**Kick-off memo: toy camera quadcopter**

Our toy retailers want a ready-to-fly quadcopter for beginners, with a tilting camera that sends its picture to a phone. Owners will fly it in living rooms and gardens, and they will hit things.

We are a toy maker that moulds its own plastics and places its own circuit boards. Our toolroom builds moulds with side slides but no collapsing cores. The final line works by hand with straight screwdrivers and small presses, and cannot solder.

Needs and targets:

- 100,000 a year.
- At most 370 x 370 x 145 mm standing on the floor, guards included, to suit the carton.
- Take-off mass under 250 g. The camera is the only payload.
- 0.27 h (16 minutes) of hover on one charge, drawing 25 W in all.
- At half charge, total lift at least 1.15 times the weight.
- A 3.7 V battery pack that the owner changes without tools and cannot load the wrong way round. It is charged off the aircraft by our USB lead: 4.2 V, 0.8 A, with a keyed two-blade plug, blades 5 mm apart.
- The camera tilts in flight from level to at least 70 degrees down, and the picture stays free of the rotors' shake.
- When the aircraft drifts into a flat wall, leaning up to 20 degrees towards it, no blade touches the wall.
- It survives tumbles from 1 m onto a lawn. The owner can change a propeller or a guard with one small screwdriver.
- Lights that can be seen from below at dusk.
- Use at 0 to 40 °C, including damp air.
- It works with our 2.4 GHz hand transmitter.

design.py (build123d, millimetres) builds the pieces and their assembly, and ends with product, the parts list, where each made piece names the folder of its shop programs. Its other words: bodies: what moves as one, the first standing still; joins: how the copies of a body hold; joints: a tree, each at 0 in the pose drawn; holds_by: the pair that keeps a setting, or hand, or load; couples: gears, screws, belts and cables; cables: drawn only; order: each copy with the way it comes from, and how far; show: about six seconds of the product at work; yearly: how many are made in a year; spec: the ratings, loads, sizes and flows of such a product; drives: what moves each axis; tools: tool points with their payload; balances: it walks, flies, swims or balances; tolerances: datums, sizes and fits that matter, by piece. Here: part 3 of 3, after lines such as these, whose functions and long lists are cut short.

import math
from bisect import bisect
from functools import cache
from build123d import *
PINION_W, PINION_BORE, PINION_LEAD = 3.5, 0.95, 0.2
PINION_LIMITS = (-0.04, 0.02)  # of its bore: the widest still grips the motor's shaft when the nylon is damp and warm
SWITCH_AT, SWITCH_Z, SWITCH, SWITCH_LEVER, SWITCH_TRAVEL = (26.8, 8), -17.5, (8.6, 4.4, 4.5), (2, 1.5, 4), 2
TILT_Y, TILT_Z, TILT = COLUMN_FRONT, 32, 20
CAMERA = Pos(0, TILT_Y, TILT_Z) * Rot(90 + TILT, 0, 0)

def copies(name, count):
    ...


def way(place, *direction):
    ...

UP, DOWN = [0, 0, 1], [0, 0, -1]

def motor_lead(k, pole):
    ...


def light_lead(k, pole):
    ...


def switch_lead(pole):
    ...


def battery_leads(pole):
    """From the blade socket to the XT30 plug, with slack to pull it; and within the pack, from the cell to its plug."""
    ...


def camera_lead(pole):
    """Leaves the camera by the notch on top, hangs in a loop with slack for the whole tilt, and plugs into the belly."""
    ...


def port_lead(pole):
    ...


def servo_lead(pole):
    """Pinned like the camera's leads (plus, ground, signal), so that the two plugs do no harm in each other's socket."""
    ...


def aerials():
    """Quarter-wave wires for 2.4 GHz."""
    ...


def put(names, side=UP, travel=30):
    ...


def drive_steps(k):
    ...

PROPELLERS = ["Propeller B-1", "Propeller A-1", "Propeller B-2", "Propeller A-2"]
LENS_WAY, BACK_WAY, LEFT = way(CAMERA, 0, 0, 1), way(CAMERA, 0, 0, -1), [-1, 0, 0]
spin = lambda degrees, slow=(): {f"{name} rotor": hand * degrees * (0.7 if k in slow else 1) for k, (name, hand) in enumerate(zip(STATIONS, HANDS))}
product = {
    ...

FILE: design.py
    # Rails: VBAT, 3.7 V and 13 A at most, from the cell through its protection board, the blade connector, the battery leads and the XT30 plug to J1 of the flight board.
    #   The cell's own board reads its thermistor, and cuts off a short. The pack is charged out of the bay, at its plug, by a USB lead (4.2 V, 0.8 A) that is no part of the aircraft.
    #   VSW, 3.7 V and 1.1 A, from VBAT through Q7, which the slide switch on J10 turns on. With the switch off, R15 to R18 hold the motors' switches open.
    #   VAUX, 3.7 V and 1 A at most, from VSW through the resetting fuse F1 (1.1 A): lights and +5V.
    #   +5V, 0.5 A, from VAUX by the step-up converter U6, which holds it down to 2.5 V: the camera.
    #   +3V0, 60 mA, from VSW by regulator U5: processor U1, inertial sensor U2, barometer U3, amplifiers U7 to U10 and radio U4 with its wire aerial on TP5.
    # Motors: from VBAT, switched by Q1 to Q4 with diodes D1 to D4, on J2 to J5 by the motor leads. A stalled one would draw 10 A, so U1 reads each one's shunt (R19 to R22)
    #   through its amplifier (U7 to U10, 0.2 V an ampere) in the middle of a pulse, every millisecond, and holds it to 3 A;
    #   a motor that needs 3 A at under half duty for 0.5 s is jammed, and all four stop. R2 and R3 tell U1 of a flat cell.
    # Lights: 30 mA each from VAUX, switched in pairs by Q5 and Q6, on J6 to J9 by the light leads.
    # Camera: +5V, ground and a command line from J11 by the port leads to the socket in the belly, and on by the camera leads. Its board steps that down to 3.3 V,
    #   then to 2.8 and 1.2 V; it drives the servo (5 V, 0.25 A) by the servo leads. Video and stills go to the phone; it takes no card.
    "cables": [
        *(make(k, pole) for make in (motor_lead, light_lead) for k in range(4) for pole in (0, 1)),
        *(wire for pole in (0, 1) for wire in (switch_lead(pole), *battery_leads(pole))),
        *(make(pole) for make in (camera_lead, port_lead, servo_lead) for pole in range(3)),
        *aerials(),
    ],
    "order": [
        {"put": ["Lower shell-1"]},
        put(copies("Light lens", 4)), put(copies("Light board", 4)), put(copies("Light screw", 4)),
        {"group": "port", "steps": [{"put": ["Port board-1"]}, put("Camera socket-4", DOWN, 10)]}, put("@port"), put("Port screw-1"),
        {"group": "switch", "steps": [{"put": ["Switch-1", "Switch lever-1"]}, put("Switch cap-1", DOWN, 10)]}, put("@switch"),
        put("Battery socket-1"), put("Bay cover-1"), put(copies("Cover screw", 4)),
        *(step for k in range(4) for step in drive_steps(k)), put(copies("Carrier screw", 4)),
        {"group": "flight board", "steps": [{"put": ["Flight board-1"]}, put(["Power socket-1", *copies("Motor socket", 4), *copies("Small socket", 5), "Camera socket-1"], UP, 10),
                                            put("Barometer foam-1", UP, 10), put(copies("Board grommet", 4), UP, 10)]},
        put("@flight board"), put(copies("Board screw", 4)), put(["Power plug-1", *copies("Motor plug", 4), *copies("Small plug", 5), "Camera plug-1"], UP, 12),
        put("Upper shell-1", UP, 45), put(copies("Shell screw", 8), DOWN, 40),
        {"group": "camera", "steps": [
            {"put": ["Camera front-1"]}, put("Bezel-1", BACK_WAY, 25),
            {"group": "camera board", "steps": [{"put": ["Camera board-1"]}, put(["Camera socket-2", "Camera socket-3"], BACK_WAY, 10),
                                                put("Sensor socket-1", LENS_WAY, 10), put("Sensor pad-1", LENS_WAY, 10), put("Camera module-1", way(CAMERA, 0, -1, 0), 12),
                                                put(["Camera plug-2", "Camera plug-3"], BACK_WAY, 10)]},
            put("@camera board", BACK_WAY, 25), put(["Servo-1", "Servo output-1"], BACK_WAY, 15), put("Camera back-1", BACK_WAY, 15), put(copies("Camera screw", 2), BACK_WAY, 18),
            put("Camera arm-1", LEFT, 12), put("Servo screw-1", LEFT, 12), put("Drum cap-1", LEFT, 10),
            put("Hanger plate-1", UP, 10), put(copies("Arm screw", 2), UP, 12), put(copies("Damper", 4), UP, 12), put("Mount plate-1", UP, 10)]},
        put("@camera", DOWN, 20), put(copies("Mount screw", 2), DOWN), put("Camera plug-4", DOWN, 8),
        put(copies("Skid", 2), DOWN, 15), put(copies("Skid screw", 4), DOWN, 12),
        put(copies("Guard", 4), UP, 35), put(copies("Guard screw", 4), DOWN, 25),
        put(PROPELLERS, UP, 20), put(copies("Propeller screw", 4), UP, 15), put(copies("Propeller cap", 4), UP, 10),
        {"group": "battery", "steps": [{"put": ["Battery tray-1"]}, put("Latch guard-1", UP, 15), put("Cell-1", UP, 15), put("Battery plug-1", UP, 12),
                                       {"group": "lid", "steps": [{"put": ["Battery lid-1"]}, put("Cell pad-1", DOWN, 10)]}, put("@lid", UP, 12)]},
        put("@battery", [0, 1, 0], 75),
    ],
    "show": [
        {"move": {"power": SWITCH_TRAVEL}, "seconds": 0.4},
        {"light": True, "seconds": 0.4},
        {"move": {**spin(360), "camera tilt": -TILT}, "seconds": 1.2},
        {"move": {**spin(1800), "camera tilt": 80 - TILT}, "seconds": 2.2, "steady": True},
        {"move": {**spin(3600, slow=(0, 3)), "camera tilt": 0}, "seconds": 1.8, "steady": True},
    ],
    "tolerances": {"Pinion": {"features": [{"at": [PINION_BORE / 2, 0, PINION_W / 2], "size": list(PINION_LIMITS)}]}},
    "spec": {"size": [330, 330, 130], "grams": 180, "volts": 3.7, "watts": 25, "run_hours": 0.27},
}
